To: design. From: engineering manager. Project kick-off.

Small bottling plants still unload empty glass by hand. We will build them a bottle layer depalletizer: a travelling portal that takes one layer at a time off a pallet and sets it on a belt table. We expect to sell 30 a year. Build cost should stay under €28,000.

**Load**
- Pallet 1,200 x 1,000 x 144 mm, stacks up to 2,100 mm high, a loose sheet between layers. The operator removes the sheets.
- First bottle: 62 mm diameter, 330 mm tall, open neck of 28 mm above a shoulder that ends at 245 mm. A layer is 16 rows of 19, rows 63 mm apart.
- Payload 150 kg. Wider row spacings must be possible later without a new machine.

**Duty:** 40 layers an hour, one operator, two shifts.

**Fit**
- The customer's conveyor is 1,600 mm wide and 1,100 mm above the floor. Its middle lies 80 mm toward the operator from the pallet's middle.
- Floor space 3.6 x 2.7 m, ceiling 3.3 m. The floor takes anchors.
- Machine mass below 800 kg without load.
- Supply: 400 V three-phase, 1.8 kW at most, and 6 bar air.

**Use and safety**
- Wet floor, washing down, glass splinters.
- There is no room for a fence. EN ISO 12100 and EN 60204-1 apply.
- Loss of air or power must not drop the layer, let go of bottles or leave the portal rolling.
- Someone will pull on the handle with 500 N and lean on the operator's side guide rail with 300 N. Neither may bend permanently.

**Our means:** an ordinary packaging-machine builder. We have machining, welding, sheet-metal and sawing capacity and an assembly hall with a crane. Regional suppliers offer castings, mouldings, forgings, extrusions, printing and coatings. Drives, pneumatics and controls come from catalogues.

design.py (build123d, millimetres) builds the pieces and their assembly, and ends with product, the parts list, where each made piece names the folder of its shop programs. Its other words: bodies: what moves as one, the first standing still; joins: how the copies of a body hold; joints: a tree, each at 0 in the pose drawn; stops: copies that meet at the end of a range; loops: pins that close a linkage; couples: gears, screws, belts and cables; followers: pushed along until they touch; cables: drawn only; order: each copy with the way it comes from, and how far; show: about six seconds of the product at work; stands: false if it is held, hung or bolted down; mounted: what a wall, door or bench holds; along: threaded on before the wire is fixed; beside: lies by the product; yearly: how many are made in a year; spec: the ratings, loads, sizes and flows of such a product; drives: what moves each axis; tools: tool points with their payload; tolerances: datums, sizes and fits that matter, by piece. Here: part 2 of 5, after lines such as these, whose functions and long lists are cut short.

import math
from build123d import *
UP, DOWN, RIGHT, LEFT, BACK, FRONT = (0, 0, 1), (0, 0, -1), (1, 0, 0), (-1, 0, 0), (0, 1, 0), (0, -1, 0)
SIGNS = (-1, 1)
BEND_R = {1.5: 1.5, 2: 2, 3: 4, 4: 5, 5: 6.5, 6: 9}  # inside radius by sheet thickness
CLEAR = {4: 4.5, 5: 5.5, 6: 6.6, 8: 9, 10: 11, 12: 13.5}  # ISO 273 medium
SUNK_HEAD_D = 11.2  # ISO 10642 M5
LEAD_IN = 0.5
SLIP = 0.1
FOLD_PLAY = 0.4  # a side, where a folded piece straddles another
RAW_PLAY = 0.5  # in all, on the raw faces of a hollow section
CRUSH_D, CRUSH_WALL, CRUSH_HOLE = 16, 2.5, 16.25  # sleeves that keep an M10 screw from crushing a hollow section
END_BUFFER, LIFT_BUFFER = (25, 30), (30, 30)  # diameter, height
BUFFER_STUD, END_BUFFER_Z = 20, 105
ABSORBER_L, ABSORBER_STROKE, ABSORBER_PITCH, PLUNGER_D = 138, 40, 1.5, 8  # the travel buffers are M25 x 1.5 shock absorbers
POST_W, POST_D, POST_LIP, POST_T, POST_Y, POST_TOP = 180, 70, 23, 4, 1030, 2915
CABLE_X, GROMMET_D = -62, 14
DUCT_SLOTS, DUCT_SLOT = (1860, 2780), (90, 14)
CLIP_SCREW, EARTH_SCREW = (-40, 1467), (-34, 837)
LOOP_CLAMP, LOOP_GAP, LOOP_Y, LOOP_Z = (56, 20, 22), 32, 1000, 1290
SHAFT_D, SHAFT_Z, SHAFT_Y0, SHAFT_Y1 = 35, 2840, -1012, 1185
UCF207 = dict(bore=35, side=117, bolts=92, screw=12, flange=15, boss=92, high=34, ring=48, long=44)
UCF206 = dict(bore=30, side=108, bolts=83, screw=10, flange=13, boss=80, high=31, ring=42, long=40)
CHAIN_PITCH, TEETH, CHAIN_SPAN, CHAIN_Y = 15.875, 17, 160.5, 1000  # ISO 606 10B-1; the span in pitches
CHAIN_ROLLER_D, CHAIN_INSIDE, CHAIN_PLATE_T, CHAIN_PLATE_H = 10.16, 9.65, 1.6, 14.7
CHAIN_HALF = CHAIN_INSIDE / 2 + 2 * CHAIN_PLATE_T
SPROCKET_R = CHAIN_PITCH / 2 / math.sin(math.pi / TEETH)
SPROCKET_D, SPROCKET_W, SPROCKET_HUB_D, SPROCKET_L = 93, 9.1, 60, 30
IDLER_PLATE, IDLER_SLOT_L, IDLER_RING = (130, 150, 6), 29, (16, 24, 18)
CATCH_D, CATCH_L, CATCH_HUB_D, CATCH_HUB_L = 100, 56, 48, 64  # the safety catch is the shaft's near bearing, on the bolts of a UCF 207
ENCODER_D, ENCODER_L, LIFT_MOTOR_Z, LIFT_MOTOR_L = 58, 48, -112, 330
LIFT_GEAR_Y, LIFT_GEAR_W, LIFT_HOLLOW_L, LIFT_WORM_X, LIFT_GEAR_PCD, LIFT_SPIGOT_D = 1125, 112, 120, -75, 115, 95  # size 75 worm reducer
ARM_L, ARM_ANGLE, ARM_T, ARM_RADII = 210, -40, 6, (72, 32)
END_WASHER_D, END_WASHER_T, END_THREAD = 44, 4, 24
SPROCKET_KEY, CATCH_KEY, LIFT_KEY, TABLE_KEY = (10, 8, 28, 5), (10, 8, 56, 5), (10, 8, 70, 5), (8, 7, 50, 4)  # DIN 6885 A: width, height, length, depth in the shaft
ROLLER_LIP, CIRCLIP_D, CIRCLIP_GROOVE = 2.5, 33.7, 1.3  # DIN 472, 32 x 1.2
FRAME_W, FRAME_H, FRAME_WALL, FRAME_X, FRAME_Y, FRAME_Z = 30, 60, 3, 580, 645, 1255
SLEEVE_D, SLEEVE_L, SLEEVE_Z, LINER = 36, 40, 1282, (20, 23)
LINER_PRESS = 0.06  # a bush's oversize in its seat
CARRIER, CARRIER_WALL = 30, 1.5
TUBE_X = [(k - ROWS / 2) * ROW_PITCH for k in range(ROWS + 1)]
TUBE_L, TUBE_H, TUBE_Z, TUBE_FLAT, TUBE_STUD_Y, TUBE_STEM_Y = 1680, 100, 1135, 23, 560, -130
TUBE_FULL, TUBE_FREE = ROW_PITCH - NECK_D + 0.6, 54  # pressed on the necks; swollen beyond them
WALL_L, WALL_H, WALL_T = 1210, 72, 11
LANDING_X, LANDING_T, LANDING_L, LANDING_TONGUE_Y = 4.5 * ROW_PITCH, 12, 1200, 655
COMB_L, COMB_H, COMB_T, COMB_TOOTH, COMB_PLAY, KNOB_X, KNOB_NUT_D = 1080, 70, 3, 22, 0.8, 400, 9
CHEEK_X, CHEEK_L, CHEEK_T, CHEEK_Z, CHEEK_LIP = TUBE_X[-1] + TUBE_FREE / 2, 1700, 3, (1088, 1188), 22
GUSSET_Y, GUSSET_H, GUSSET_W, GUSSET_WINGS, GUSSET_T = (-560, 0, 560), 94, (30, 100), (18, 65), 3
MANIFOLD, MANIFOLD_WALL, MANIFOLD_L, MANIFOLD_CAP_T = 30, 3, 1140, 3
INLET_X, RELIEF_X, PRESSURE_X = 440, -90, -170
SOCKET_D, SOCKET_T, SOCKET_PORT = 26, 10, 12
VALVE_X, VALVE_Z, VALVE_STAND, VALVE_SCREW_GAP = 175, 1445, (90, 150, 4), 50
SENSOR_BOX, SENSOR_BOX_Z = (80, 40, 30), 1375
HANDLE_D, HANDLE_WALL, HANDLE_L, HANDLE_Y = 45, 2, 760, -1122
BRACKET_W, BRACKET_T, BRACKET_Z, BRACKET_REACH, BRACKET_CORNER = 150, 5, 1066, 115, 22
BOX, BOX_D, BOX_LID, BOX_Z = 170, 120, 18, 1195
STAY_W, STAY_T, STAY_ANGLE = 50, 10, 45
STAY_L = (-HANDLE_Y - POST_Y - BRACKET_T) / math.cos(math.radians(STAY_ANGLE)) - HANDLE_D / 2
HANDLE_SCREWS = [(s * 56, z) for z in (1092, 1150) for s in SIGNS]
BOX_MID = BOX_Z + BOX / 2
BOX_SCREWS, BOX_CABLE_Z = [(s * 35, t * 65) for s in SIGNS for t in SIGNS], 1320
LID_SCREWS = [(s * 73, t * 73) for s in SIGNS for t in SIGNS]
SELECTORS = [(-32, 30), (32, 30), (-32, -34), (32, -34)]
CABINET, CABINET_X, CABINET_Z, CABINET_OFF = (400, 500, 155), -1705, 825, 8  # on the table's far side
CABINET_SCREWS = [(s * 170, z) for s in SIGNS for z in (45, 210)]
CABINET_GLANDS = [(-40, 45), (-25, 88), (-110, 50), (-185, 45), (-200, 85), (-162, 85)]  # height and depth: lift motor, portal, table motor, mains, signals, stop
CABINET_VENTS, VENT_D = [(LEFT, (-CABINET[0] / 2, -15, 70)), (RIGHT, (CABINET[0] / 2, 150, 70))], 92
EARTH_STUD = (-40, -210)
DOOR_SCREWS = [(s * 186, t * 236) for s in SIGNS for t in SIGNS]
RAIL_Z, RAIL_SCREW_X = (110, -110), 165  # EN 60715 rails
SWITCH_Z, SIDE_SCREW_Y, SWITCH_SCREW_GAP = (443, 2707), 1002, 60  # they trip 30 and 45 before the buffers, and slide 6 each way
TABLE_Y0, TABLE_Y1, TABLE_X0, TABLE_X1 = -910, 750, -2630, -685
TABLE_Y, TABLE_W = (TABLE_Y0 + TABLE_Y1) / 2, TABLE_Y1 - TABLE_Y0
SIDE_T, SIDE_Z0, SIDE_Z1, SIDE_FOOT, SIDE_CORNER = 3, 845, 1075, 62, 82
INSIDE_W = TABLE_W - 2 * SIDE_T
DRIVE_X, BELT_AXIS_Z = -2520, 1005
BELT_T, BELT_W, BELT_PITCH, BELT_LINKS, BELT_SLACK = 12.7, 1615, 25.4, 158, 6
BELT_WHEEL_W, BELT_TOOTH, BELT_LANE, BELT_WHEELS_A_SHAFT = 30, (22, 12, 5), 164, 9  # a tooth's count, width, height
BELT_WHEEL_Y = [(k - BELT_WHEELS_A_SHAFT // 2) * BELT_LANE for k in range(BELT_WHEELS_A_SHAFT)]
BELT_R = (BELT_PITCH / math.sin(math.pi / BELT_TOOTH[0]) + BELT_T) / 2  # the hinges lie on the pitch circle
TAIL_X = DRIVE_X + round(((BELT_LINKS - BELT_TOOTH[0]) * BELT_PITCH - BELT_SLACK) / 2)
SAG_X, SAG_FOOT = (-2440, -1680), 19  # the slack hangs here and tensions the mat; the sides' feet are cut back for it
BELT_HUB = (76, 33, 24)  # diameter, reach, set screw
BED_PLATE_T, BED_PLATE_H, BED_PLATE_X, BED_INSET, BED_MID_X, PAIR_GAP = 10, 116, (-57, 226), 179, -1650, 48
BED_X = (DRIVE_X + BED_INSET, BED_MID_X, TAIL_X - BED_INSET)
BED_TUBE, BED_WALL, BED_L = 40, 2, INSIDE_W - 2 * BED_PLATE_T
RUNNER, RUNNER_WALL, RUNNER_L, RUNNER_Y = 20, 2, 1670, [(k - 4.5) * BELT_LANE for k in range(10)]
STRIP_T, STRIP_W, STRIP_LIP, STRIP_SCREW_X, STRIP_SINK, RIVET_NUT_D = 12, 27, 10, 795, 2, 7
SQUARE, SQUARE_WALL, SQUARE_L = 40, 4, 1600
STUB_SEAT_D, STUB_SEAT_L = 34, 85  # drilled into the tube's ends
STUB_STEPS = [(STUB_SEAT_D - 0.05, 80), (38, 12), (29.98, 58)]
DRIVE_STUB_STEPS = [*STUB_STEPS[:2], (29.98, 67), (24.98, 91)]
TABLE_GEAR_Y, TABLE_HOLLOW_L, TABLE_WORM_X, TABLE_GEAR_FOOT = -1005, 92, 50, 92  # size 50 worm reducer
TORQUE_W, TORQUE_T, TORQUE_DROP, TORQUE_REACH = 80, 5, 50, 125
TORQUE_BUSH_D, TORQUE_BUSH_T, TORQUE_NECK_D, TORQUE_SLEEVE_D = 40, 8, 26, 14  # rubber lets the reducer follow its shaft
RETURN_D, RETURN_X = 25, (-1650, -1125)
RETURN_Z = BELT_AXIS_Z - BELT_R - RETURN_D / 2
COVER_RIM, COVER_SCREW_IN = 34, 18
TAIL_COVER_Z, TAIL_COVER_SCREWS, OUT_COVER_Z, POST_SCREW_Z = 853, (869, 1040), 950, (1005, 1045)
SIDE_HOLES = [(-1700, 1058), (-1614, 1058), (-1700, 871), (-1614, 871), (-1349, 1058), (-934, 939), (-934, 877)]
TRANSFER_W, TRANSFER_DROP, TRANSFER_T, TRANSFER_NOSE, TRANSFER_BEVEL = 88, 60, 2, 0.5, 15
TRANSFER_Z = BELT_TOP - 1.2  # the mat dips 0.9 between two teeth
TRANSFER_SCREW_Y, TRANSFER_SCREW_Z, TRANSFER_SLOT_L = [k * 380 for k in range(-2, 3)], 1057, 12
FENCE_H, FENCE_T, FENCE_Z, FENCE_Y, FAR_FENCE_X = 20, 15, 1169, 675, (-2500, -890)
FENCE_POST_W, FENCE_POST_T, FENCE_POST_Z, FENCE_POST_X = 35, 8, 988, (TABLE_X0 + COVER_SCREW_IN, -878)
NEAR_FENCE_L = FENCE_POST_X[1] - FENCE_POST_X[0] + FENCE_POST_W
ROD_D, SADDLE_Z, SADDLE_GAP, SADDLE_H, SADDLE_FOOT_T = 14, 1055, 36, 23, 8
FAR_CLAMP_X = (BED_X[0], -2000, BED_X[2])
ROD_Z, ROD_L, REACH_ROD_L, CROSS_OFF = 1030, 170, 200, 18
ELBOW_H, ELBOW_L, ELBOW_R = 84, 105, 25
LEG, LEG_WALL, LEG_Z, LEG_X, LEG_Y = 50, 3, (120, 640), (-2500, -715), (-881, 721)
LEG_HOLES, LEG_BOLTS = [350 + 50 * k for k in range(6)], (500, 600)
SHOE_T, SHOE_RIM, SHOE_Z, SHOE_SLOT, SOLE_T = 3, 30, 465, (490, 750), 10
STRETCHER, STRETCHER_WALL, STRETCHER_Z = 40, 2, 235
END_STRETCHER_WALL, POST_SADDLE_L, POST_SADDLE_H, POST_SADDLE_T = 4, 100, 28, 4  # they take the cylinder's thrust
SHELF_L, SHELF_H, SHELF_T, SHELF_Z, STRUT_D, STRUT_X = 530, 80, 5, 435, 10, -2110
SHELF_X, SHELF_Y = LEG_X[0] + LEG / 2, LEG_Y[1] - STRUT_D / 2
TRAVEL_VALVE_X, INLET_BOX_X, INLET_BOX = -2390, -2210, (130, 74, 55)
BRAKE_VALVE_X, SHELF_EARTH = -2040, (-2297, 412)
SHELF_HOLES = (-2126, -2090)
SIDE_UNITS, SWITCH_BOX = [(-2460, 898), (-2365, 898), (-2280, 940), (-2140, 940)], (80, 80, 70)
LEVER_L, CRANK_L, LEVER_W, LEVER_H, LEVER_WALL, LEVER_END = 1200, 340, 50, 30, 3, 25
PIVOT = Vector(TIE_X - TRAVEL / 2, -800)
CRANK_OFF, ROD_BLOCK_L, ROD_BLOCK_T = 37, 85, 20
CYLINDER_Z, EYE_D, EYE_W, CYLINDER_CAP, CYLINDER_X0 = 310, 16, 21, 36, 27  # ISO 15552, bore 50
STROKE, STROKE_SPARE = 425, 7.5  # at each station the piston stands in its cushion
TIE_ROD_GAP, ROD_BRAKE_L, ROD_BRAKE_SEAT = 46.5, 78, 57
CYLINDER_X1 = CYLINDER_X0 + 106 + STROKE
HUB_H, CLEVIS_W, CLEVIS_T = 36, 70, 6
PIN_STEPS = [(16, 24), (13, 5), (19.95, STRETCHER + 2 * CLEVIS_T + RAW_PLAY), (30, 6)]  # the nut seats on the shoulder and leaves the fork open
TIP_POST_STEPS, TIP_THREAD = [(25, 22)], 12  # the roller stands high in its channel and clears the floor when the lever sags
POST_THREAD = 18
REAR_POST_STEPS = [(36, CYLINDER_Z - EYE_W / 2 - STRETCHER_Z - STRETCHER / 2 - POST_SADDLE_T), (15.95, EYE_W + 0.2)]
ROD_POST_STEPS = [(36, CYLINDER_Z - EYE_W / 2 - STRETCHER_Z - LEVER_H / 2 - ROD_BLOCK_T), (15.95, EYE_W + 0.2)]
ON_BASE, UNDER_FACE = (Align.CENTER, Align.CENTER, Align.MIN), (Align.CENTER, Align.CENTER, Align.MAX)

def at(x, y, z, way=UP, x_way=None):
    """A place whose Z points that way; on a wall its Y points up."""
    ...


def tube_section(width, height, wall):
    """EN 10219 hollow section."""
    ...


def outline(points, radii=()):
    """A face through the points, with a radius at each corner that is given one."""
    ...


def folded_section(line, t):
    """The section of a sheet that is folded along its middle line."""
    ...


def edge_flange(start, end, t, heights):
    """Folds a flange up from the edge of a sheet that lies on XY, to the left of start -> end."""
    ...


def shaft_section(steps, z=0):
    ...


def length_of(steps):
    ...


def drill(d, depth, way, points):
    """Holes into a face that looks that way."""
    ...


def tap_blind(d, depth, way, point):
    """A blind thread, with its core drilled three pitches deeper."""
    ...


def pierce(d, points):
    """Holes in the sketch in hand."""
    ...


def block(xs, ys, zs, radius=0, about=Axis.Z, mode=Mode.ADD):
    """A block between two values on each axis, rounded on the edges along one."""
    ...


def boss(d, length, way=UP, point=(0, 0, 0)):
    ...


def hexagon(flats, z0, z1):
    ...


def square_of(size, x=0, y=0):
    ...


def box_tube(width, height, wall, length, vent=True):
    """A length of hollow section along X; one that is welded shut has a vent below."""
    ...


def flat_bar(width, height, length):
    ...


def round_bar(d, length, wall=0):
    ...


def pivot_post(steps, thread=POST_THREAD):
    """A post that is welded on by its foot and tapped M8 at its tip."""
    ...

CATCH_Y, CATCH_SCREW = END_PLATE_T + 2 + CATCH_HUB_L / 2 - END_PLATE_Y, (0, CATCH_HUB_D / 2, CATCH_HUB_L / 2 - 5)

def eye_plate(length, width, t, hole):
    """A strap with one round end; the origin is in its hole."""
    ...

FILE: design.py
def make_pitch_comb():
    """A change part: its notches set the carriers to the bottle's row pitch. A narrower layer's set has packing strips for the cheeks."""
    with BuildPart() as comb:
        with BuildSketch():
            with Locations((0, COMB_H / 2 - COMB_TOOTH)):
                RectangleRounded(COMB_L, COMB_H, 3)
            for width, places in ((CARRIER, TUBE_X), (LANDING_T, (-LANDING_X, LANDING_X))):
                with Locations(*[(x, COMB_PLAY - COMB_TOOTH) for x in places]):
                    RectangleRounded(width + COMB_PLAY, 2 * COMB_TOOTH, 1.5, mode=Mode.SUBTRACT)
            pierce(CLEAR[6], [(s * KNOB_X, FRAME_H / 2) for s in SIGNS])
        extrude(amount=COMB_T)
    return comb.part


def make_side_cheek():
    """Backs the outermost tube."""
    m, top = CHEEK_T / 2, CHEEK_Z[1] - CHEEK_Z[0] - CHEEK_T / 2
    with BuildPart() as cheek:
        extrude(Plane.XZ * folded_section([(CHEEK_T - CHEEK_LIP, top), (m, top), (m, m), (CHEEK_LIP, m)], CHEEK_T), CHEEK_L / 2, both=True)
    return cheek.part


def make_cheek_bracket():
    low, high = (w / 2 for w in GUSSET_W)
    with BuildPart() as bracket:
        with BuildSketch():
            Polygon((-low, -GUSSET_H), (low, -GUSSET_H), (high, 0), (-high, 0), align=None)
        extrude(amount=GUSSET_T)
        edge_flange((low, -GUSSET_H), (high, 0), GUSSET_T, GUSSET_WINGS)
        edge_flange((-high, 0), (-low, -GUSSET_H), GUSSET_T, GUSSET_WINGS[::-1])
    return bracket.part


def make_manifold():
    with BuildPart() as manifold:
        extrude(Plane.YZ * tube_section(MANIFOLD, MANIFOLD, MANIFOLD_WALL), MANIFOLD_L / 2, both=True)
        drill(10, MANIFOLD_WALL, FRONT, [(x, -MANIFOLD / 2, 0) for x in TUBE_X])  # M10 x 1
        drill(10, MANIFOLD_WALL, UP, [(PRESSURE_X, 0, MANIFOLD / 2)])
        drill(SOCKET_PORT, MANIFOLD_WALL, UP, [(x, 0, MANIFOLD / 2) for x in (INLET_X, RELIEF_X)])
    return manifold.part


def make_manifold_socket():
    with BuildPart() as socket:
        with BuildSketch():
            Circle(SOCKET_D / 2)
            pierce(16, [(0, 0)])  # M16 x 1
        extrude(amount=SOCKET_T)
    return socket.part


def make_manifold_cap():
    with BuildPart() as cap:
        with BuildSketch():
            RectangleRounded(MANIFOLD, MANIFOLD, 2 * MANIFOLD_WALL)
        extrude(amount=MANIFOLD_CAP_T)
    return cap.part


def make_valve_stand():
    width, height, t = VALVE_STAND
    with BuildPart() as stand:
        with BuildSketch():
            with Locations((0, 24 - height / 2)):
                RectangleRounded(width, height, 5)
            pierce(4, [(s * VALVE_SCREW_GAP / 2, 0) for s in SIGNS] + [(s * 20, SENSOR_BOX_Z - VALVE_Z) for s in SIGNS])
        extrude(amount=t)
    return stand.part


# ---------------------------------------------------------------- handle

def make_handle():
    return round_bar(HANDLE_D, HANDLE_L, HANDLE_WALL)


def make_handle_bracket():
    """Its shelf carries the control box; the origin is on the upright, level with the shelf."""
    m = BRACKET_T / 2
    with BuildPart() as bracket:
        extrude(Plane.YZ * folded_section([(-m, BRACKET_Z - BOX_Z), (-m, -m), (-BRACKET_REACH, -m)], BRACKET_T), BRACKET_W / 2, both=True)
        chamfer(bracket.edges().filter_by(Axis.Y).group_by(Axis.Z)[0], BRACKET_CORNER)
        fillet(bracket.edges().filter_by(Axis.Z).group_by(Axis.Y)[0], 5)
        drill(CLEAR[8], BRACKET_T, BACK, [(x, 0, z - BOX_Z) for x, z in HANDLE_SCREWS])
    return bracket.part


def make_handle_stay():
    m = STAY_T / 2
    mitre = m * math.tan(math.radians(STAY_ANGLE))
    with BuildPart() as stay:
        extrude(Plane.XZ * outline([(-mitre, -m), (STAY_L, -m), (STAY_L, m), (mitre, m)]), STAY_W / 2, both=True)
    return stay.part


# ---------------------------------------------------------------- table

def table_side(near):
    """Lies on XY with the drive shaft at the origin; its foot is folded toward the belt."""
    knee, bend = TABLE_X0 + SIDE_CORNER, SIDE_Z0 + SIDE_T + BEND_R[SIDE_T]
    corners = [(knee, bend), (TABLE_X1, bend), (TABLE_X1, SIDE_Z1), (TABLE_X0, SIDE_Z1), (TABLE_X0, bend + 14 + SIDE_CORNER), (knee, bend + 14)]
    pairs = BED_X[1:] if near else (*FAR_CLAMP_X, BED_MID_X)
    screws = [*((x + s * PAIR_GAP / 2, BELT_AXIS_Z) for x in pairs for s in SIGNS), *((x, RETURN_Z) for x in RETURN_X),
              *((x, z) for x in FENCE_POST_X for z in POST_SCREW_Z), *((TABLE_X1 - COVER_SCREW_IN, z) for z in TAIL_COVER_SCREWS)]
    if not near:
        screws += [(CABINET_X + x, CABINET_Z + z) for x, z in CABINET_SCREWS]

    def local(points):
        return [(x - DRIVE_X, z - BELT_AXIS_Z) for x, z in points]

    with BuildPart() as side:
        with BuildSketch():
            Polygon(*local(corners), align=None)
            pierce(CLEAR[8], local([*screws, *SIDE_HOLES]))
            for x in (0, TAIL_X - DRIVE_X):
                pierce(UCF206["bore"] + 10, [(x, 0)])
                pierce(CLEAR[10], square_of(UCF206["bolts"], x))
            if not near:
                pierce(4, local([(x + s * VALVE_SCREW_GAP / 2, z) for x, z in SIDE_UNITS for s in SIGNS]))
        extrude(amount=SIDE_T)
        edge_flange(*local(corners[:2]), SIDE_T, (SIDE_FOOT, SIDE_FOOT))
        with BuildSketch(Plane.XZ.offset(BELT_AXIS_Z - SIDE_Z0)):
            with Locations((sum(SAG_X) / 2 - DRIVE_X, SAG_FOOT)):
                RectangleRounded(SAG_X[1] - SAG_X[0], 2 * SIDE_FOOT, 20, align=(Align.CENTER, Align.MIN))
        extrude(amount=-SIDE_T, mode=Mode.SUBTRACT)
        if near:
            mirror(about=Plane.XY, mode=Mode.REPLACE)
    return side.part


def make_near_table_side():
    return table_side(True)


def make_far_table_side():
    return table_side(False)


def table_cover(bottom, screws):
    m, y = SIDE_T / 2, (INSIDE_W - SIDE_T) / 2
    with BuildPart() as cover:
        extrude(folded_section([(-COVER_RIM, -y), (-m, -y), (-m, y), (-COVER_RIM, y)], SIDE_T), SIDE_Z1 - bottom)
        drill(CLEAR[8], INSIDE_W, BACK, [(-COVER_SCREW_IN, INSIDE_W / 2, z - bottom) for z in screws])
    return cover.part


def make_tail_cover():
    return table_cover(TAIL_COVER_Z, TAIL_COVER_SCREWS)


def make_outfeed_cover():
    with BuildPart() as cover:
        add(table_cover(OUT_COVER_Z, POST_SCREW_Z))
        drill(RIVET_NUT_D, SIDE_T, RIGHT, [(0, y, TRANSFER_SCREW_Z - OUT_COVER_Z) for y in TRANSFER_SCREW_Y])
    return cover.part


def transfer_blank():
    m = TRANSFER_T / 2
    with BuildPart() as plate:
        extrude(Plane.XZ * folded_section([(-m, -TRANSFER_DROP), (-m, -m), (TRANSFER_W, -m)], TRANSFER_T), BELT_W / 2, both=True)
        with BuildSketch(Plane.YZ):
            with Locations(*[(y, TRANSFER_SCREW_Z - TRANSFER_Z) for y in TRANSFER_SCREW_Y]):
                SlotOverall(TRANSFER_SLOT_L, CLEAR[5], rotation=90)
        extrude(amount=-TRANSFER_T, mode=Mode.SUBTRACT)
    return plate.part


def make_transfer_plate():
    """Its slots set it just under the mat's lowest level; its nose is bevelled below to follow the mat."""
    bevel = (TRANSFER_T - TRANSFER_NOSE) / math.tan(math.radians(TRANSFER_BEVEL))
    with BuildPart() as plate:
        add(transfer_blank())
        extrude(Plane.XZ * outline([(TRANSFER_W, -TRANSFER_NOSE), (TRANSFER_W, -TRANSFER_T), (TRANSFER_W - bevel, -TRANSFER_T)]), BELT_W / 2, both=True, mode=Mode.SUBTRACT)
    return plate.part


def make_bed_end_plate():
    """Takes the screws of a flange bearing; the shaft enters by the open slot."""
    x0, x1 = BED_PLATE_X
    with BuildPart() as plate:
        with BuildSketch():
            with Locations(((x0 + x1) / 2, 0)):
                RectangleRounded(x1 - x0, BED_PLATE_H, 5)
            with Locations((x0, 0)):
                SlotCenterToCenter(-2 * x0, UCF206["bore"] + 10, mode=Mode.SUBTRACT)
            pierce(10, square_of(UCF206["bolts"]))
            pierce(8, [(BED_INSET + s * PAIR_GAP / 2, 0) for s in SIGNS])
            pierce(8, [(TAIL_X - FENCE_POST_X[1], z - BELT_AXIS_Z) for z in POST_SCREW_Z])
        extrude(amount=BED_PLATE_T / 2, both=True)
    return plate.part


def make_bed_middle_plate():
    with BuildPart() as plate:
        with BuildSketch():
            RectangleRounded(PAIR_GAP + 28, BED_PLATE_H, 5)
            pierce(8, [(s * PAIR_GAP / 2, 0) for s in SIGNS])
        extrude(amount=BED_PLATE_T / 2, both=True)
    return plate.part


def make_bed_tube():
    return box_tube(BED_TUBE, BED_TUBE, BED_WALL, BED_L)


def make_bed_runner():
    with BuildPart() as runner:
        extrude(Plane.YZ * tube_section(RUNNER, RUNNER, RUNNER_WALL), RUNNER_L / 2, both=True)
        drill(RIVET_NUT_D, RUNNER_WALL, UP, [(STRIP_SCREW_X, 0, RUNNER / 2)])
    return runner.part


STRIP_SINK_D = SUNK_HEAD_D + 2 * STRIP_SINK  # sunk below the running face
STRIP_HALF = [((RUNNER + RAW_PLAY) / 2, 0), ((RUNNER + RAW_PLAY) / 2, -STRIP_LIP), (STRIP_W / 2, -STRIP_LIP), (STRIP_W / 2, STRIP_T)]
STRIP_SECTION = [*STRIP_HALF, *((-y, z) for y, z in STRIP_HALF[::-1])]


def make_wear_strip():
    """A cap profile whose lips straddle the runner. One screw holds it at the tail, and it grows toward the drive."""
    with BuildPart() as strip:
        extrude(Plane.YZ * outline(STRIP_SECTION), RUNNER_L / 2, both=True)
        with Locations((STRIP_SCREW_X, 0, STRIP_T)):
            CounterSinkHole(CLEAR[5] / 2, STRIP_SINK_D / 2, counter_sink_angle=90)
    return strip.part


def make_return_rod():
    with BuildPart() as rod:
        Cylinder(RETURN_D / 2, INSIDE_W, align=ON_BASE)
        tap_blind(8, POST_THREAD, UP, (0, 0, INSIDE_W))
        tap_blind(8, POST_THREAD, DOWN, (0, 0, 0))
    return rod.part


def make_belt_shaft():
    """Its drilled seats hold the stubs in line for welding."""
    r = STUB_SEAT_D / 2
    seat = outline([(0, 0), (r, 0), (r, -STUB_SEAT_L), (0, -STUB_SEAT_L - r / math.tan(math.radians(59)))])
    with BuildPart() as shaft:
        add(box_tube(SQUARE, SQUARE, SQUARE_WALL, SQUARE_L, vent=False))
        for s in SIGNS:
            revolve(at(s * SQUARE_L / 2, 0, 0, (s, 0, 0)) * (Plane.XZ * seat), Axis.X, mode=Mode.SUBTRACT)
    return shaft.part


def make_shaft_stub():
    with BuildPart() as stub:
        revolve(shaft_section(STUB_STEPS), Axis.Z)
    return stub.part


STUB_Y = SQUARE_L / 2 - STUB_STEPS[0][1]
TABLE_KEY_Z = TABLE_Y - STUB_Y - TABLE_GEAR_Y - 12


def make_drive_stub():
    width, _, length, depth = TABLE_KEY
    with BuildPart() as stub:
        revolve(shaft_section(DRIVE_STUB_STEPS), Axis.Z)
        tap_blind(10, END_THREAD, UP, (0, 0, length_of(DRIVE_STUB_STEPS)))
        with BuildSketch(Plane.YZ.offset(12.5)):
            with Locations((0, TABLE_KEY_Z)):
                SlotOverall(length, width, rotation=90)
        extrude(amount=-depth, mode=Mode.SUBTRACT)
    return stub.part


def make_torque_bracket():
    m = TORQUE_T / 2
    with BuildPart() as bracket:
        extrude(Plane.YZ * folded_section([(-m, -TORQUE_DROP), (-m, -m), (-TORQUE_REACH, -m)], TORQUE_T), TORQUE_W / 2, both=True)
        drill(TORQUE_NECK_D, TORQUE_T, UP, [(0, TABLE_GEAR_Y - TABLE_Y0, 0)])
    return bracket.part


def make_upper_leg():
    """A slotted channel that slides on the lower leg to set the belt's height."""
    x, y = (LEG + SHOE_T) / 2, (LEG + SHOE_T) / 2 + FOLD_PLAY
    tip = LEG / 2 + SHOE_T - SHOE_RIM
    with BuildPart() as leg:
        extrude(folded_section([(tip, -y), (x, -y), (x, y), (tip, y)], SHOE_T), SIDE_Z0 - SHOE_Z)
        with BuildSketch(Plane.YZ.offset(LEG / 2)):
            with Locations((0, sum(SHOE_SLOT) / 2 - SHOE_Z)):
                SlotCenterToCenter(SHOE_SLOT[1] - SHOE_SLOT[0], CLEAR[10], rotation=90)
        extrude(amount=SHOE_T, mode=Mode.SUBTRACT)
    return leg.part


def make_lower_leg():
    with BuildPart() as leg:
        extrude(tube_section(LEG, LEG, LEG_WALL), LEG_Z[1] - LEG_Z[0])
        for z in LEG_HOLES:
            drill(CRUSH_HOLE if z in LEG_BOLTS else CLEAR[10], LEG, RIGHT, [(LEG / 2, 0, z - LEG_Z[0])])
    return leg.part


def make_leg_sleeve():
    return round_bar(CRUSH_D, LEG, CRUSH_WALL)


def make_leg_sole():
    with BuildPart() as sole:
        with BuildSketch():
            RectangleRounded(LEG, LEG, 2 * LEG_WALL)
            pierce(16, [(0, 0)])
        extrude(amount=SOLE_T)
    return sole.part


def make_long_stretcher():
    return box_tube(STRETCHER, STRETCHER, STRETCHER_WALL, LEG_X[1] - LEG_X[0] - LEG)


def make_end_stretcher():
    return box_tube(STRETCHER, STRETCHER, END_STRETCHER_WALL, LEG_Y[1] - LEG_Y[0] - LEG)


def make_post_saddle():
    """Leads the rear post's moment into the stretcher's side walls."""
    m, x = POST_SADDLE_T / 2, (STRETCHER + POST_SADDLE_T) / 2 + FOLD_PLAY
    with BuildPart() as saddle:
        extrude(Plane.XZ * folded_section([(-x, -POST_SADDLE_H), (-x, m), (x, m), (x, -POST_SADDLE_H)], POST_SADDLE_T), POST_SADDLE_L / 2, both=True)
    return saddle.part


def make_valve_shelf():
    with BuildPart() as shelf:
        with BuildSketch():
            Rectangle(SHELF_L, SHELF_H, align=(Align.MIN, Align.CENTER))
            pierce(4, [(x - SHELF_X + s * gap / 2, 0) for x, gap in ((TRAVEL_VALVE_X, VALVE_SCREW_GAP), (INLET_BOX_X, 40), (BRAKE_VALVE_X, VALVE_SCREW_GAP)) for s in SIGNS])
            pierce(CLEAR[6], [(SHELF_EARTH[0] - SHELF_X, SHELF_EARTH[1] - SHELF_Z), *((x - SHELF_X, 0) for x in SHELF_HOLES)])
        extrude(amount=SHELF_T)
    return shelf.part


def make_shelf_strut():
    return round_bar(STRUT_D, SHELF_Z - STRETCHER_Z - STRETCHER / 2)


def make_near_guide_rail():
    return flat_bar(FENCE_T, FENCE_H, NEAR_FENCE_L)


def make_far_guide_rail():
    return flat_bar(FENCE_T, FENCE_H, FAR_FENCE_X[1] - FAR_FENCE_X[0])


def make_end_guide_rail():
    return flat_bar(FENCE_T, FENCE_H, TABLE_W - FENCE_T)


def make_rail_post():
    with BuildPart() as post:
        with BuildSketch():
            RectangleRounded(FENCE_POST_W, FENCE_Z + FENCE_H / 2 - FENCE_POST_Z, 3, align=(Align.CENTER, Align.MIN))
            pierce(CLEAR[8], [(0, z - FENCE_POST_Z) for z in POST_SCREW_Z])
        extrude(amount=FENCE_POST_T)
    return post.part


def make_clamp_foot():
    rise = SADDLE_Z - BELT_AXIS_Z
    side = [(38, -14), (38, 10), (14, 24), (30, rise - 12), (30, rise + 12)]
    with BuildPart() as foot:
        extrude(outline([*side, *((-x, z) for x, z in side[::-1])], [4] * 10), SADDLE_FOOT_T)
        drill(CLEAR[8], SADDLE_FOOT_T, DOWN, [(s * PAIR_GAP / 2, 0, 0) for s in SIGNS])
        drill(6, SADDLE_FOOT_T, DOWN, [(s * SADDLE_GAP / 2, rise, 0) for s in SIGNS])
    return foot.part


def make_rail_stay():
    with BuildPart() as stay:
        with BuildLine(Plane.XZ):
            FilletPolyline((0, 0), (0, ELBOW_H), (ELBOW_L, ELBOW_H), radius=ELBOW_R)
        with BuildSketch():
            Circle(ROD_D / 2)
        sweep()
    return stay.part


def make_rail_pillar():
    return round_bar(ROD_D, ROD_L)


def make_rail_rod():
    return round_bar(ROD_D, REACH_ROD_L)


# ---------------------------------------------------------------- travel drive

LEVER_TUBE_L = LEVER_L + LEVER_END - LEVER_W / 2


def make_travel_lever():
    return box_tube(LEVER_W, LEVER_H, LEVER_WALL, LEVER_TUBE_L, vent=False)


def make_lever_hub():
    with BuildPart() as hub:
        Box(LEVER_W, LEVER_W, HUB_H)
        Hole(LINER[1] / 2)
        chamfer(hub.edges().filter_by(GeomType.CIRCLE), LEAD_IN)
    return hub.part


def make_clevis_plate():
    return eye_plate(PIVOT.Y - LEG_Y[0] + STRETCHER / 2 - 6, CLEVIS_W, CLEVIS_T, LINER[0])


def make_lever_pin():
    with BuildPart() as pin:
        revolve(shaft_section(PIN_STEPS), Axis.Z)
    return pin.part


def make_rear_post():
    return pivot_post(REAR_POST_STEPS)


def make_rod_block():
    return flat_bar(LEVER_W, ROD_BLOCK_T, ROD_BLOCK_L)


def make_rod_post():
    return pivot_post(ROD_POST_STEPS)


def make_tip_post():
    return pivot_post(TIP_POST_STEPS, TIP_THREAD)


# ---------------------------------------------------------------- standard parts

HEXAGON = {6: (10, 4, 5.2), 8: (13, 5.3, 6.8), 10: (16, 6.4, 8.4), 12: (18, 7.5, 10.8), 16: (24, 10, 14.8)}  # flats, head, nut


def make_bolt(d, length):
    """ISO 4017."""
    with BuildPart() as bolt:
        hexagon(HEXAGON[d][0], 0, HEXAGON[d][1])
        boss(d, length, DOWN)
    return bolt.part


def socket_screw(half, key, top):
    with BuildPart() as screw:
        revolve(Plane.XZ * outline(half), Axis.Z)
        with BuildSketch(Plane.XY.offset(top)):
            RegularPolygon(key / 2, 6, major_radius=False)
        extrude(amount=-0.55 * key, mode=Mode.SUBTRACT)
    return screw.part


def make_cap_screw(d, length):
    """ISO 4762."""
    head, key = {4: (7, 3), 5: (8.5, 4), 6: (10, 5), 8: (13, 6), 10: (16, 8)}[d]
    return socket_screw([(0, -length), (d / 2, -length), (d / 2, 0), (head / 2, 0), (head / 2, d), (0, d)], key, d)


def make_button_screw(d, length):
    """ISO 7380."""
    head, high, key = {4: (7.6, 2.2, 2.5), 5: (9.5, 2.75, 3), 6: (10.5, 3.3, 4), 8: (14, 4.4, 5), 10: (17.5, 5.5, 6)}[d]
    return socket_screw([(0, -length), (d / 2, -length), (d / 2, 0), (head / 2, 0), (head / 2, high / 4), (head / 4, high), (0, high)], key, high)


def make_sunk_screw(d, length):
    """ISO 10642."""
    return socket_screw([(0, -length), (d / 2, -length), (d / 2, -0.62 * d), (1.12 * d, 0), (0, 0)], {5: 3, 8: 5}[d], 0)


def make_set_screw(d, length):
    """ISO 4026."""
    return socket_screw([(0, -length), (d / 2 - 0.6, -length), (d / 2, 0.6 - length), (d / 2, 0), (0, 0)], d / 2, 0)


def make_nut(d, locking=False):
    """ISO 4032, or ISO 7040 with its nylon ring."""
    flats, _, high = HEXAGON[d]
    with BuildPart() as nut:
        hexagon(flats, 0, high)
        if locking:
            boss(0.87 * flats, high + 0.3 * d)
        Hole(d / 2)
    return nut.part


def make_thin_nut(d, flats, high):
    with BuildPart() as nut:
        hexagon(flats, 0, high)
        Hole(d / 2)
    return nut.part


def make_washer(bore, d, t):
    return round_bar(d, t, (d - bore) / 2)


def make_inner_ring(bearing):
    return make_washer(bearing[0], bearing[1], bearing[3])


def make_outer_ring(bearing):
    return make_washer(bearing[1] + 0.6, bearing[2], bearing[3])


def make_circlip():
    """DIN 472, as fitted."""
    with BuildPart() as circlip:
        with BuildSketch():
            Circle(CIRCLIP_D / 2)
            Circle(CIRCLIP_D / 2 - 3.2, mode=Mode.SUBTRACT)
            Rectangle(CIRCLIP_D, 9, align=(Align.MIN, Align.CENTER), mode=Mode.SUBTRACT)
            with Locations((12, 6.5), (12, -6.5)):
                Circle(2.3)
                Circle(1.25, mode=Mode.SUBTRACT)
        extrude(amount=1.2)
    return circlip.part


def make_key(width, height, length, _):
    with BuildPart() as key:
        with BuildSketch():
            SlotOverall(length, width)
        extrude(amount=height)
    return key.part


def make_flanged_bush():
    with BuildPart() as bush:
        boss(30, 1.5)
        boss(LINER[1] + LINER_PRESS, 15, DOWN)
        Hole(LINER[0] / 2)
    return bush.part


def make_buffer(d, height):
    with BuildPart() as buffer:
        boss(d, height)
        chamfer(buffer.edges().sort_by(Axis.Z)[-1], 2)
        boss(8, BUFFER_STUD, DOWN)
    return buffer.part


def make_shock_absorber():
    """Its nose is the end stop: it is screwed in or out to set the station."""
    d, nose = END_BUFFER
    with BuildPart() as body:
        boss(d, ABSORBER_L, DOWN, (0, 0, nose))
        chamfer(body.edges().filter_by(GeomType.CIRCLE), 1)
        with Locations((0, 0, nose)):
            with GridLocations(d, 0, 2, 1):
                Box(2, d, 20, mode=Mode.SUBTRACT)  # spanner flats
        drill(PLUNGER_D + SLIP, 2 * ABSORBER_STROKE, UP, [(0, 0, nose)])
    return body.part


def make_buffer_plunger():
    return round_bar(PLUNGER_D, 2 * ABSORBER_STROKE)


def make_torque_bush():
    with BuildPart() as bush:
        boss(TORQUE_NECK_D, TORQUE_T / 2)
        boss(TORQUE_BUSH_D, TORQUE_BUSH_T, UP, (0, 0, TORQUE_T / 2))
        Hole(TORQUE_SLEEVE_D / 2)
    return bush.part


def make_tube_plug(width, height, wall):
    with BuildPart() as plug:
        block((-width / 2, width / 2), (-height / 2, height / 2), (0, 5), 2 * wall)
        block((wall - width / 2, width / 2 - wall), (wall - height / 2, height / 2 - wall), (-12, 0), wall)
    return plug.part


def make_handle_plug():
    with BuildPart() as plug:
        boss(HANDLE_D, 7)
        chamfer(plug.edges().sort_by(Axis.Z)[-1], 2)
        boss(HANDLE_D - 2 * HANDLE_WALL, 15, DOWN)
    return plug.part


def make_levelling_foot():
    with BuildPart() as foot:
        revolve(Plane.XZ * outline([(0, 0), (52, 0), (52, 8), (20, 26), (12, 44), (8, 44), (8, 170), (0, 170)]), Axis.Z)
        with Locations((0, 39, 26), (0, -39, 26)):  # for floor anchors
            CounterBoreHole(CLEAR[8] / 2, 9, 18)
    return foot.part


def make_bearing_housing(size):
    half = size["side"] / 2
    with BuildPart() as housing:
        block((-half, half), (-half, half), (0, size["flange"]), 12)
        boss(size["boss"], size["high"])
        chamfer(housing.edges().sort_by(Axis.Z)[-1], 6)
        boss(7, 12, FRONT, (0, 3 - size["boss"] / 2, size["flange"] + 5))  # grease nipple
        Hole(size["ring"] / 2 + 0.05)
        drill(size["screw"] + 2, size["flange"], DOWN, [(x, y, 0) for x, y in square_of(size["bolts"])])
    return housing.part


def make_bearing_insert(size):
    with BuildPart() as insert:
        boss(size["ring"], size["long"] - 2, UP, (0, 0, 2))
        Hole(size["bore"] / 2)
        drill(6, size["ring"] / 2, FRONT, [(0, -size["ring"] / 2, size["long"] - 5)])
    return insert.part


# ---------------------------------------------------------------- bought drives

def sprocket_plate():
    with BuildSketch(mode=Mode.PRIVATE) as teeth:
        Circle(SPROCKET_D / 2)
        with PolarLocations(SPROCKET_R, TEETH):
            Circle(CHAIN_ROLLER_D / 2 + 0.05, mode=Mode.SUBTRACT)
            Polygon((-2, -4.7), (5, -7.7), (5, 7.7), (-2, 4.7), align=None, mode=Mode.SUBTRACT)
    return teeth.sketch


def keyed_bore(d, key, length):
    """A bore along Z with its DIN 6885 keyway toward X."""
    width, height, _, depth = key
    Cylinder(d / 2, 2 * length, mode=Mode.SUBTRACT)
    block((0, d / 2 + height - depth + 0.3), (-width / 2, width / 2), (-length, length), mode=Mode.SUBTRACT)


def make_lift_sprocket():
    with BuildPart() as sprocket:
        extrude(sprocket_plate(), SPROCKET_W / 2, both=True)
        boss(SPROCKET_HUB_D, SPROCKET_L - SPROCKET_W / 2)
        keyed_bore(SHAFT_D, SPROCKET_KEY, SPROCKET_L)
        drill(8, SPROCKET_HUB_D, BACK, [(0, SPROCKET_HUB_D / 2, 17)])  # tapped from both sides
    return sprocket.part


def make_idler_sprocket():
    with BuildPart() as sprocket:
        extrude(sprocket_plate(), SPROCKET_W / 2, both=True)
        Cylinder(22, 12)
        Hole(IDLER_RING[1] / 2 + 0.05)
    return sprocket.part

def make_safety_catch():
    """Locks the shaft that runs in it if that turns too fast."""
    half = UCF207["side"] / 2
    with BuildPart() as housing:
        block((-half, half), (-half, half), (0, UCF207["flange"]), 12)
        boss(CATCH_D, CATCH_L)
        chamfer(housing.edges().sort_by(Axis.Z)[-1], 4)
        block((CATCH_D / 2 - 5, CATCH_D / 2 + 14), (-12, 12), (22, 52), 2)  # switch
        Hole((CATCH_HUB_D + SLIP) / 2)
        drill(UCF207["screw"] + 2, UCF207["flange"], DOWN, [(x, y, 0) for x, y in square_of(UCF207["bolts"])])
    return housing.part


def chain_pin(k):
    """Where pin k lies: from the top of the loaded run over the drive sprocket, down, and round the idler."""
    half, k = divmod(k, TEETH / 2 + CHAIN_SPAN)
    turn = 2 * math.pi * min(k, TEETH / 2) / TEETH
    x, y = SPROCKET_R * math.cos(turn), SPROCKET_R * math.sin(turn) - max(k - TEETH / 2, 0) * CHAIN_PITCH
    return Vector(-x, -y - CHAIN_SPAN * CHAIN_PITCH) if half % 2 else Vector(x, y)


def make_lift_chain():
    """An endless roller chain. The plates' round ends are faceted"""
    count, h, inside = round(TEETH + 2 * CHAIN_SPAN), CHAIN_PLATE_H / 2, CHAIN_INSIDE / 2

    def plate(z):
        end = [(CHAIN_PITCH / 2 + u, v) for u, v in ((3, -h), (h, -3), (h, 3), (3, h))]
        return Plane.XY.offset(z) * outline([*end, *((-u, -v) for u, v in end)])

    with BuildPart() as inner:
        for z in (inside, -inside - CHAIN_PLATE_T):
            extrude(plate(z), CHAIN_PLATE_T)
        with GridLocations(CHAIN_PITCH, 0, 2, 1):
            Cylinder(CHAIN_ROLLER_D / 2, CHAIN_INSIDE)
    with BuildPart() as outer:
        for z in (inside + CHAIN_PLATE_T, -CHAIN_HALF):
            extrude(plate(z), CHAIN_PLATE_T)
    links = []
    for k in range(count):
        a, b = chain_pin(k), chain_pin(k + 1)
        links += (Plane((a + b) / 2, x_dir=b - a, z_dir=UP) * (outer if k % 2 else inner).part).solids()
    return Compound(links)


def motor_body(x, z, way, d, length):
    """An IEC motor from its flange face: flange, finned frame and fan cowl."""
    s = way[2]
    boss(0.85 * d, 12, way, (x, 0, z))
    boss(0.6 * d, 30, way, (x, 0, z))
    fins = [(r * math.cos(a), r * math.sin(a)) for k in range(24) for r, f in ((d / 2 - 11, 0), (d / 2 - 2, 0.15), (d / 2 - 2, 0.35), (d / 2 - 11, 0.5)) for a in [(k + f) * math.pi / 12]]
    extrude(at(x, 0, z + s * 24, way) * outline(fins), 0.65 * length - 24)
    cowl = outline([(d / 2, length), (0, length), (0, 0.65 * length), (d / 2, 0.65 * length)], (18,))
    revolve(at(x, 0, z, way) * (Plane.XZ * cowl), Axis((x, 0, z), way))


def make_lift_gearmotor():
    """Worm reducer about the Y axis, with its brake motor hanging below."""
    half = LIFT_GEAR_W / 2
    with BuildPart() as case:
        boss(186, LIFT_GEAR_W - 16, BACK, (0, 8 - half, 0))
        chamfer(case.edges().filter_by(GeomType.CIRCLE), 8)
        boss(140, LIFT_GEAR_W, BACK, (0, -half, 0))
        boss(LIFT_SPIGOT_D, LIFT_GEAR_W + 6, BACK, (0, -half - 3, 0))
        block((LIFT_WORM_X - 44, LIFT_WORM_X + 40), (-44, 44), (LIFT_MOTOR_Z, 86), 14)
        motor_body(LIFT_WORM_X, LIFT_MOTOR_Z, DOWN, 176, LIFT_MOTOR_L)
        block((LIFT_WORM_X + 70, LIFT_WORM_X + 158), (-52, 52), (-320, -212), 8, Axis.X)  # terminal box with the brake's rectifier
        drill(50.1, 2 * LIFT_GEAR_W, BACK, [(0, LIFT_GEAR_W, 0)])
        drill(8, 16, FRONT, [(x, -half, z) for x, z in ARM_SCREWS])
    return case.part


def make_lift_encoder():
    with BuildPart() as encoder:
        boss(ENCODER_D + 12, 6)
        boss(ENCODER_D, ENCODER_L)
        chamfer(encoder.edges().sort_by(Axis.Z)[-1], 2)
    return encoder.part


ARM_SCREWS = [(LIFT_GEAR_PCD / 2 * math.cos(a), LIFT_GEAR_PCD / 2 * math.sin(a)) for a in (math.radians(ARM_ANGLE + 90 * k) for k in range(4))]


def make_table_gearmotor():
    """Worm reducer about the Y axis, with a helical first stage and the motor standing on it."""
    with BuildPart() as case:
        boss(140, 70, BACK, (0, -35, 0))
        chamfer(case.edges().filter_by(GeomType.CIRCLE), 8)
        boss(76, 86, BACK, (0, -43, 0))
        for k in range(8):
            boss(14, 80, BACK, (52 * math.cos(k * math.pi / 4), -40, 52 * math.sin(k * math.pi / 4)))
        block((TABLE_WORM_X - 34, TABLE_WORM_X + 38), (-37, 37), (-TABLE_GEAR_FOOT, 72), 16)
        for y in (-16, 0, 16):  # cooling ribs
            block((TABLE_WORM_X + 36, TABLE_WORM_X + 42), (y - 2, y + 2), (-72, 60))
        boss(104, 22, UP, (TABLE_WORM_X, 0, 72))
        boss(70, 12, UP, (TABLE_WORM_X, 0, 94))
        block((-58, TABLE_WORM_X + 48), (-48, 48), (104, 150), 44)
        motor_body(-4, 150, UP, 128, 205)
        for x, y in square_of(76, -4):  # the motor flange's lugs and screws
            boss(18, 32, UP, (x, y, 128))
            boss(10, 38, UP, (x, y, 128))
        block((-60, 22), (-94, -30), (170, 252), 6, Axis.Y)  # terminal box
        block((-62, 24), (-108, -94), (168, 254), 8, Axis.Y)
        for x, z in square_of(66, -19, 211):
            boss(8, 2, FRONT, (x, -108, z))
        boss(22, 8, RIGHT, (22, -78, 225))  # blanking plug
        drill(40.1, 200, BACK, [(0, 100, 0)])
        drill(8, 16, DOWN, [(TABLE_WORM_X, 0, -TABLE_GEAR_FOOT)])
    return case.part


def make_hollow_shaft(d, bore, key, length):
    with BuildPart() as shaft:
        Cylinder(d / 2, length)
        keyed_bore(bore, key, length)
    return shaft.part


def make_catch_hub():
    with BuildPart() as hub:
        add(make_hollow_shaft(CATCH_HUB_D, SHAFT_D, CATCH_KEY, CATCH_HUB_L))
        drill(6, CATCH_HUB_D / 2, BACK, [CATCH_SCREW])
    return hub.part


def make_belt():
    """Flat-top modular mat. Its return run is drawn straight, and the pockets for each sprocket as one groove"""
    span, inner = TAIL_X - DRIVE_X, BELT_R - BELT_T
    hinges = round(span / BELT_PITCH)
    with BuildPart() as belt:
        with BuildSketch(Plane.XZ):
            SlotCenterToCenter(span, 2 * BELT_R)
            SlotCenterToCenter(span, 2 * inner, mode=Mode.SUBTRACT)
            with GridLocations(BELT_PITCH, 2 * BELT_R, hinges, 2):
                Rectangle(1, 4, mode=Mode.SUBTRACT)
        extrude(amount=BELT_W / 2, both=True)
        for places, play in (([0], 0.5), ([y for y in BELT_WHEEL_Y if y], 2.5)):  # the middle one tracks it; the others let it grow with heat
            with BuildSketch(*[Plane.XZ.offset(y) for y in places]):
                SlotCenterToCenter(span, 2 * (inner + BELT_TOOTH[2] + 1))
            extrude(amount=BELT_TOOTH[1] / 2 + play, both=True, mode=Mode.SUBTRACT)
        for first, way in enumerate((FRONT, BACK)):  # the hinge pins go in from each edge in turn
            drill(6, 3, way, [((k - (hinges - 1) / 2) * BELT_PITCH, way[1] * BELT_W / 2, BELT_R - BELT_T / 2) for k in range(first, hinges, 2)])
    return belt.part


def make_belt_sprocket():
    (count, width, height), r = BELT_TOOTH, BELT_R - BELT_T
    with BuildPart() as sprocket:
        with BuildSketch():
            Circle(r)
        extrude(amount=BELT_WHEEL_W / 2, both=True)
        boss(*BELT_HUB[:2])
        Box(SQUARE + RAW_PLAY, SQUARE + RAW_PLAY, 4 * BELT_WHEEL_W, mode=Mode.SUBTRACT)
        drill(8, BELT_HUB[0] / 2, BACK, [(0, BELT_HUB[0] / 2, BELT_HUB[2])])
        with BuildSketch():
            with PolarLocations(r, count):
                Polygon((-2, -6), (height, -3), (height, 3), (-2, 6), align=None)
        extrude(amount=width / 2, both=True)
    return sprocket.part


CYLINDER_PORTS, BRAKE_PORT_X = (CYLINDER_X0 + CYLINDER_CAP / 2, CYLINDER_X1 - CYLINDER_CAP / 2), 33
REEDS = [(CYLINDER_X0 + CYLINDER_X1) / 2 + s * (STROKE / 2 - STROKE_SPARE) for s in SIGNS]


def make_cylinder_barrel():
    """From its rear eye along X, with throttles and reed switches."""
    length = CYLINDER_X1 - CYLINDER_X0
    with BuildPart() as barrel:
        Cylinder(20, EYE_W)
        block((0, CYLINDER_X0), (-18, 18), (-EYE_W / 2, EYE_W / 2))
        for x in CYLINDER_PORTS:
            block((x - CYLINDER_CAP / 2, x + CYLINDER_CAP / 2), (-33, 33), (-33, 33), 6, Axis.X)
            boss(18, 34, UP, (x, 0, 33))
            boss(9, 52, UP, (x, 0, 33))
        boss(57, length, RIGHT, (CYLINDER_X0, 0, 0))
        for y, z in square_of(TIE_ROD_GAP):
            boss(15, length, RIGHT, (CYLINDER_X0, y, z))
        for x in REEDS:
            block((x - 15, x + 15), (26, 35), (-4, 4))
        drill(20 + SLIP, length - CYLINDER_CAP, RIGHT, [(CYLINDER_X1, 0, 0)])
        drill(8, 16, RIGHT, [(CYLINDER_X1, y, z) for y, z in square_of(TIE_ROD_GAP)])
        drill(EYE_D, EYE_W, UP, [(0, 0, EYE_W / 2)])
    return barrel.part


def make_rod_brake():
    """The cylinder's front end: springs close it on the rod, air opens it, and a screw opens it by hand."""
    with BuildPart() as brake:
        block((0, ROD_BRAKE_L - 12), (-33, 33), (-33, 33), 6, Axis.X)
        boss(40, ROD_BRAKE_L, RIGHT)
        boss(12, 8, BACK, (BRAKE_PORT_X, 33, 0))
        boss(14, 5, UP, (BRAKE_PORT_X, 0, 33))  # release screw
        drill(20 + SLIP, ROD_BRAKE_L, LEFT, [(0, 0, 0)])
        with Locations(*[at(ROD_BRAKE_L, y, z, RIGHT) for y, z in square_of(TIE_ROD_GAP)]):
            CounterBoreHole(CLEAR[8] / 2, 7, ROD_BRAKE_L - ROD_BRAKE_SEAT)
    return brake.part


def make_cylinder_rod():
    with BuildPart() as rod:
        Cylinder(21, EYE_W)
        boss(20, 600, LEFT, (-12, 0, 0))
        boss(26, 46, LEFT, (-28, 0, 0))
        drill(EYE_D, EYE_W, UP, [(0, 0, EYE_W / 2)])
    return rod.part


def make_gripper_tube():
    """The sleeve along X with its pinched ends, studs and air stem. Its swelling is drawn as two walls that slide out"""
    top, grip = FRAME_Z - CARRIER - TUBE_Z, WALL_L / 2 + 5
    ends = [(grip, 38, 92), (grip + 50, TUBE_FREE, 78), *((TUBE_L / 2 - back, width, height) for back, width, height in ((90, TUBE_FREE, 78), (48, 40, 85), (14, 8, TUBE_H), (0, 7, TUBE_H + 6)))]
    with BuildPart() as tube:
        with BuildSketch(Plane.YZ):
            RectangleRounded(TUBE_FLAT, 88, 7)
        extrude(amount=grip, both=True)
        for s in SIGNS:
            for x, width, height in ends:
                with BuildSketch(Plane.YZ.offset(s * x)):
                    SlotOverall(height, width, rotation=90)
            loft(ruled=True)
            boss(12, top + CARRIER - CARRIER_WALL - 40, UP, (s * TUBE_STUD_Y, 0, 40))
            boss(6, CARRIER + 10, UP, (s * TUBE_STUD_Y, 0, top))
        boss(8, top + CARRIER - 22, UP, (TUBE_STEM_Y, 0, 40))
        Box(WALL_L, 2 * TUBE_FLAT, WALL_H, mode=Mode.SUBTRACT)
        drill(5, top + CARRIER, UP, [(TUBE_STEM_Y, 0, top + CARRIER + 18)])
    return tube.part


def make_tube_walls():
    """The walls on one side of all the tubes; one manifold moves them together."""
    with BuildPart() as walls:
        with Locations(*[(x, 0) for x in TUBE_X]):
            Box(WALL_T, WALL_L - SLIP, WALL_H - SLIP)
        with Locations((TUBE_X[-1] + WALL_T / 2, 0)):  # the outermost swells as far as the cheek
            Box((TUBE_FREE - TUBE_FULL) / 2, WALL_L - SLIP, WALL_H - SLIP, align=(Align.MIN, Align.CENTER, Align.CENTER))
    return walls.part


# ---------------------------------------------------------------- bought controls and fittings

SHELL = 1.5  # wall of the enclosures


def enclosure(width, height, depth, lid_screws, holes):
    """An open box on XY with tapped pillars for its lid; holes are (diameter, way, point)."""
    with BuildPart() as box:
        block((-width / 2, width / 2), (-height / 2, height / 2), (0, depth), 5)
        block((SHELL - width / 2, width / 2 - SHELL), (SHELL - height / 2, height / 2 - SHELL), (SHELL, depth), 3.5, mode=Mode.SUBTRACT)
        for x, y in lid_screws:
            reach = width / 2 - abs(x) - 1
            block((x - reach, x + reach), (y - reach, y + reach), (depth - 14, depth), 4)
        drill(5, 14, UP, [(x, y, depth) for x, y in lid_screws])
        for d, way, point in holes:
            drill(d, SHELL, way, [point])
    return box.part


def lid(width, height, depth, screws):
    with BuildPart() as cover:
        block((-width / 2, width / 2), (-height / 2, height / 2), (0, depth), 5)
        chamfer(cover.edges().group_by(Axis.Z)[-1], 1)
        block((SHELL - width / 2, width / 2 - SHELL), (SHELL - height / 2, height / 2 - SHELL), (0, depth - SHELL), 3.5, mode=Mode.SUBTRACT)
        for x, y in screws:
            boss(11, depth - SHELL, UP, (x, y, 0))
        drill(CLEAR[5], depth, UP, [(x, y, depth) for x, y in screws])
    return cover.part


BOX_BUTTONS = [(BACK, (-12, BOX / 2, 56)), (BACK, (46, BOX / 2, 56)), (RIGHT, (BOX / 2, 0, 56))]


def make_control_box():
    holes = [*((CLEAR[4], DOWN, (x, y, 0)) for x, y in BOX_SCREWS), (GROMMET_D, DOWN, (CABLE_X, BOX_CABLE_Z - BOX_MID, 0)), *((22.3, *b) for b in BOX_BUTTONS)]
    return enclosure(BOX, BOX, BOX_D - BOX_LID, LID_SCREWS, holes)


def make_control_lid():
    with BuildPart() as cover:
        add(lid(BOX, BOX, BOX_LID, LID_SCREWS))
        drill(22.3, SHELL, UP, [(x, y, BOX_LID) for x, y in SELECTORS])  # IEC 60947-5-1
    return cover.part


RAIL_STAND = 12


def make_cabinet():
    width, height, depth = CABINET
    holes = [*((CLEAR[8], DOWN, (x, y, 0)) for x, y in CABINET_SCREWS), *((20, RIGHT, (width / 2, *p)) for p in CABINET_GLANDS), *((VENT_D, *vent) for vent in CABINET_VENTS)]
    with BuildPart() as cabinet:
        add(enclosure(width, height, depth - BOX_LID, DOOR_SCREWS, holes))
        for point in [(s * RAIL_SCREW_X, y) for s in SIGNS for y in RAIL_Z]:
            boss(14, RAIL_STAND, UP, (*point, 0))
            drill(5, RAIL_STAND - SHELL, UP, [(*point, RAIL_STAND)])
        boss(6, 16, UP, (*EARTH_STUD, 0))
    return cabinet.part


def make_vent(fan):
    """A louvred filter that clips into the cabinet's wall, with or without a fan behind it."""
    with BuildPart() as vent:
        block((-54, 54), (-54, 54), (0, 8), 5)
        boss(VENT_D, 32 if fan else 12, DOWN)
        drill(VENT_D - 6, 32, UP, [(0, 0, 0)])
        with GridLocations(0, 12, 1, 6):
            Box(72, 7, 16, mode=Mode.SUBTRACT)
        if fan:
            boss(32, 24, UP, (0, 0, -32))
            with Locations((0, 0, -30)):
                with PolarLocations(VENT_D / 4 - 0.5, 4):
                    Box(VENT_D / 2 - 1, 6, 4)
    return vent.part


def make_vent_hood():
    """Clips over a vent's frame with X up; the air passes through a slot in its underside."""
    with BuildPart() as hood:
        block((-54 - SHELL, 54 + SHELL), (-54 - SHELL, 54 + SHELL), (0, 45), 5)
        block((-54, 54), (-54, 54), (0, 45 - SHELL), 3.5, mode=Mode.SUBTRACT)
        block((-57, -53), (-48, 48), (16, 45 - SHELL), mode=Mode.SUBTRACT)
    return hood.part


def make_cabinet_door():
    """It carries nothing but its earth lead."""
    with BuildPart() as door:
        add(lid(*CABINET[:2], BOX_LID, DOOR_SCREWS))
        boss(6, 16, DOWN, (*EARTH_STUD, BOX_LID))
    return door.part


def make_din_rail():
    half = [(13.5, 0), (13.5, 6.5), (17.5, 6.5), (17.5, 7.5), (12.5, 7.5), (12.5, 1)]
    with BuildPart() as rail:
        extrude(Plane.YZ * outline([*half, *((-y, z) for y, z in half[::-1])]), RAIL_SCREW_X + 10, both=True)
        drill(CLEAR[5], 1, DOWN, [(s * RAIL_SCREW_X, 0, 0) for s in SIGNS])
    return rail.part


def make_rail_device(width, height, depth):
    """A device that clips on a 35 mm rail, with a terminal step above and below."""
    with BuildPart() as device:
        block((-width / 2, width / 2), (-height / 2, height / 2), (-4, 0.7 * depth))
        block((-width / 2, width / 2), (-0.3 * height, 0.3 * height), (0, depth))
        block((-width, width), (-17.5, 17.5), (-4, 0), mode=Mode.SUBTRACT)
    return device.part


def make_operator(kind):
    """The head of a 22 mm control."""
    with BuildPart() as head:
        boss(22, 16, DOWN)
        boss(30, 11)
        if kind == "selector":
            boss(25, 17)
            block((-4, 4), (-15, 15), (17, 30), 3)
        elif kind == "mushroom":
            revolve(Plane.XZ * outline([(20, 36), (0, 36), (0, 11), (13, 11), (13, 24), (20, 26)], (3,)), Axis.Z)
        else:
            boss(24, 18)
    return head.part


def make_legend_plate():
    with BuildPart() as plate:
        block((-16, 16), (-17, 38), (0, 1), 2)
        Hole(11.15)
    return plate.part


def make_contact_block():
    with BuildPart() as contacts:
        boss(30, 12, DOWN)
        block((-15, 15), (-18, 18), (-42, -12))
        drill(22, 16, UP, [(0, 0, 0)])
    return contacts.part


def make_gland():
    with BuildPart() as gland:
        hexagon(24, 0, 5)
        boss(23, 24)
        boss(20, 9, DOWN)
        Hole(6)
    return gland.part


def make_grommet():
    with BuildPart() as grommet:
        boss(GROMMET_D + 4, 1.5)
        boss(GROMMET_D, SHELL + POST_T + 1, DOWN)
        Hole(4.25)
    return grommet.part


def make_slot_grommet():
    length, width = DUCT_SLOT
    with BuildPart() as grommet:
        for grow, amount in ((4, 1), (0, -POST_T - 1)):
            with BuildSketch():
                SlotOverall(length + grow, width + grow, rotation=90)
                SlotOverall(length - 3, width - 3, rotation=90, mode=Mode.SUBTRACT)
            extrude(amount=amount)
    return grommet.part


def make_loop_clamp():
    """A twin clamp that takes the weight of the head's hose and cable."""
    with BuildPart() as clamp:
        Box(*LOOP_CLAMP, align=ON_BASE)
        fillet(clamp.edges().filter_by(Axis.Y), 3)
        Hole(CLEAR[8] / 2)
        for s, d in zip(SIGNS, (10, 8)):
            drill(d, LOOP_CLAMP[1], BACK, [(s * LOOP_GAP / 2, LOOP_CLAMP[1] / 2, LOOP_CLAMP[2] / 2)])
    return clamp.part


def make_cable_clip():
    """A P-clip for the control cable, with a captive nut."""
    reach = CLIP_SCREW[0] - CABLE_X
    with BuildPart() as clip:
        block((-7, reach), (-6, 6), (0, 6))
        boss(14, 12, BACK, (reach, -6, 7))
        drill(9, 12, BACK, [(reach, 6, 7)])
        drill(6, 6, DOWN, [(0, 0, 0)])
    return clip.part


def screw_wells(depth, gap):
    drill(CLEAR[4], depth, UP, [(s * gap / 2, 0, depth) for s in SIGNS])
    drill(12, depth - 6, UP, [(s * gap / 2, 0, depth) for s in SIGNS])


def make_terminal_box(width, height, depth, gap=40):
    """A closed box that is screwed on through two wells."""
    with BuildPart() as box:
        block((-width / 2, width / 2), (-height / 2, height / 2), (0, depth - 12), 6)
        block((-width / 2 - 1, width / 2 + 1), (-height / 2 - 1, height / 2 + 1), (depth - 12, depth), 7)
        screw_wells(depth, gap)
    return box.part


def make_switch_box():
    """An enclosed switch that takes one 22 mm head."""
    with BuildPart() as box:
        add(make_terminal_box(*SWITCH_BOX, VALVE_SCREW_GAP))
        drill(22, 18, UP, [(0, 0, SWITCH_BOX[2])])
    return box.part


def make_limit_switch():
    with BuildPart() as switch:
        block((-12, 42), (-43, 43), (0, 25), 3)
        boss(16, 30, FRONT, (15, -43, 12))
        boss(22, 1, RIGHT, (42, -28, 12))  # sensing face
        with BuildSketch():
            with GridLocations(0, SWITCH_SCREW_GAP, 1, 2):
                SlotCenterToCenter(12, CLEAR[4], rotation=90)
        extrude(amount=25, mode=Mode.SUBTRACT)
    return switch.part
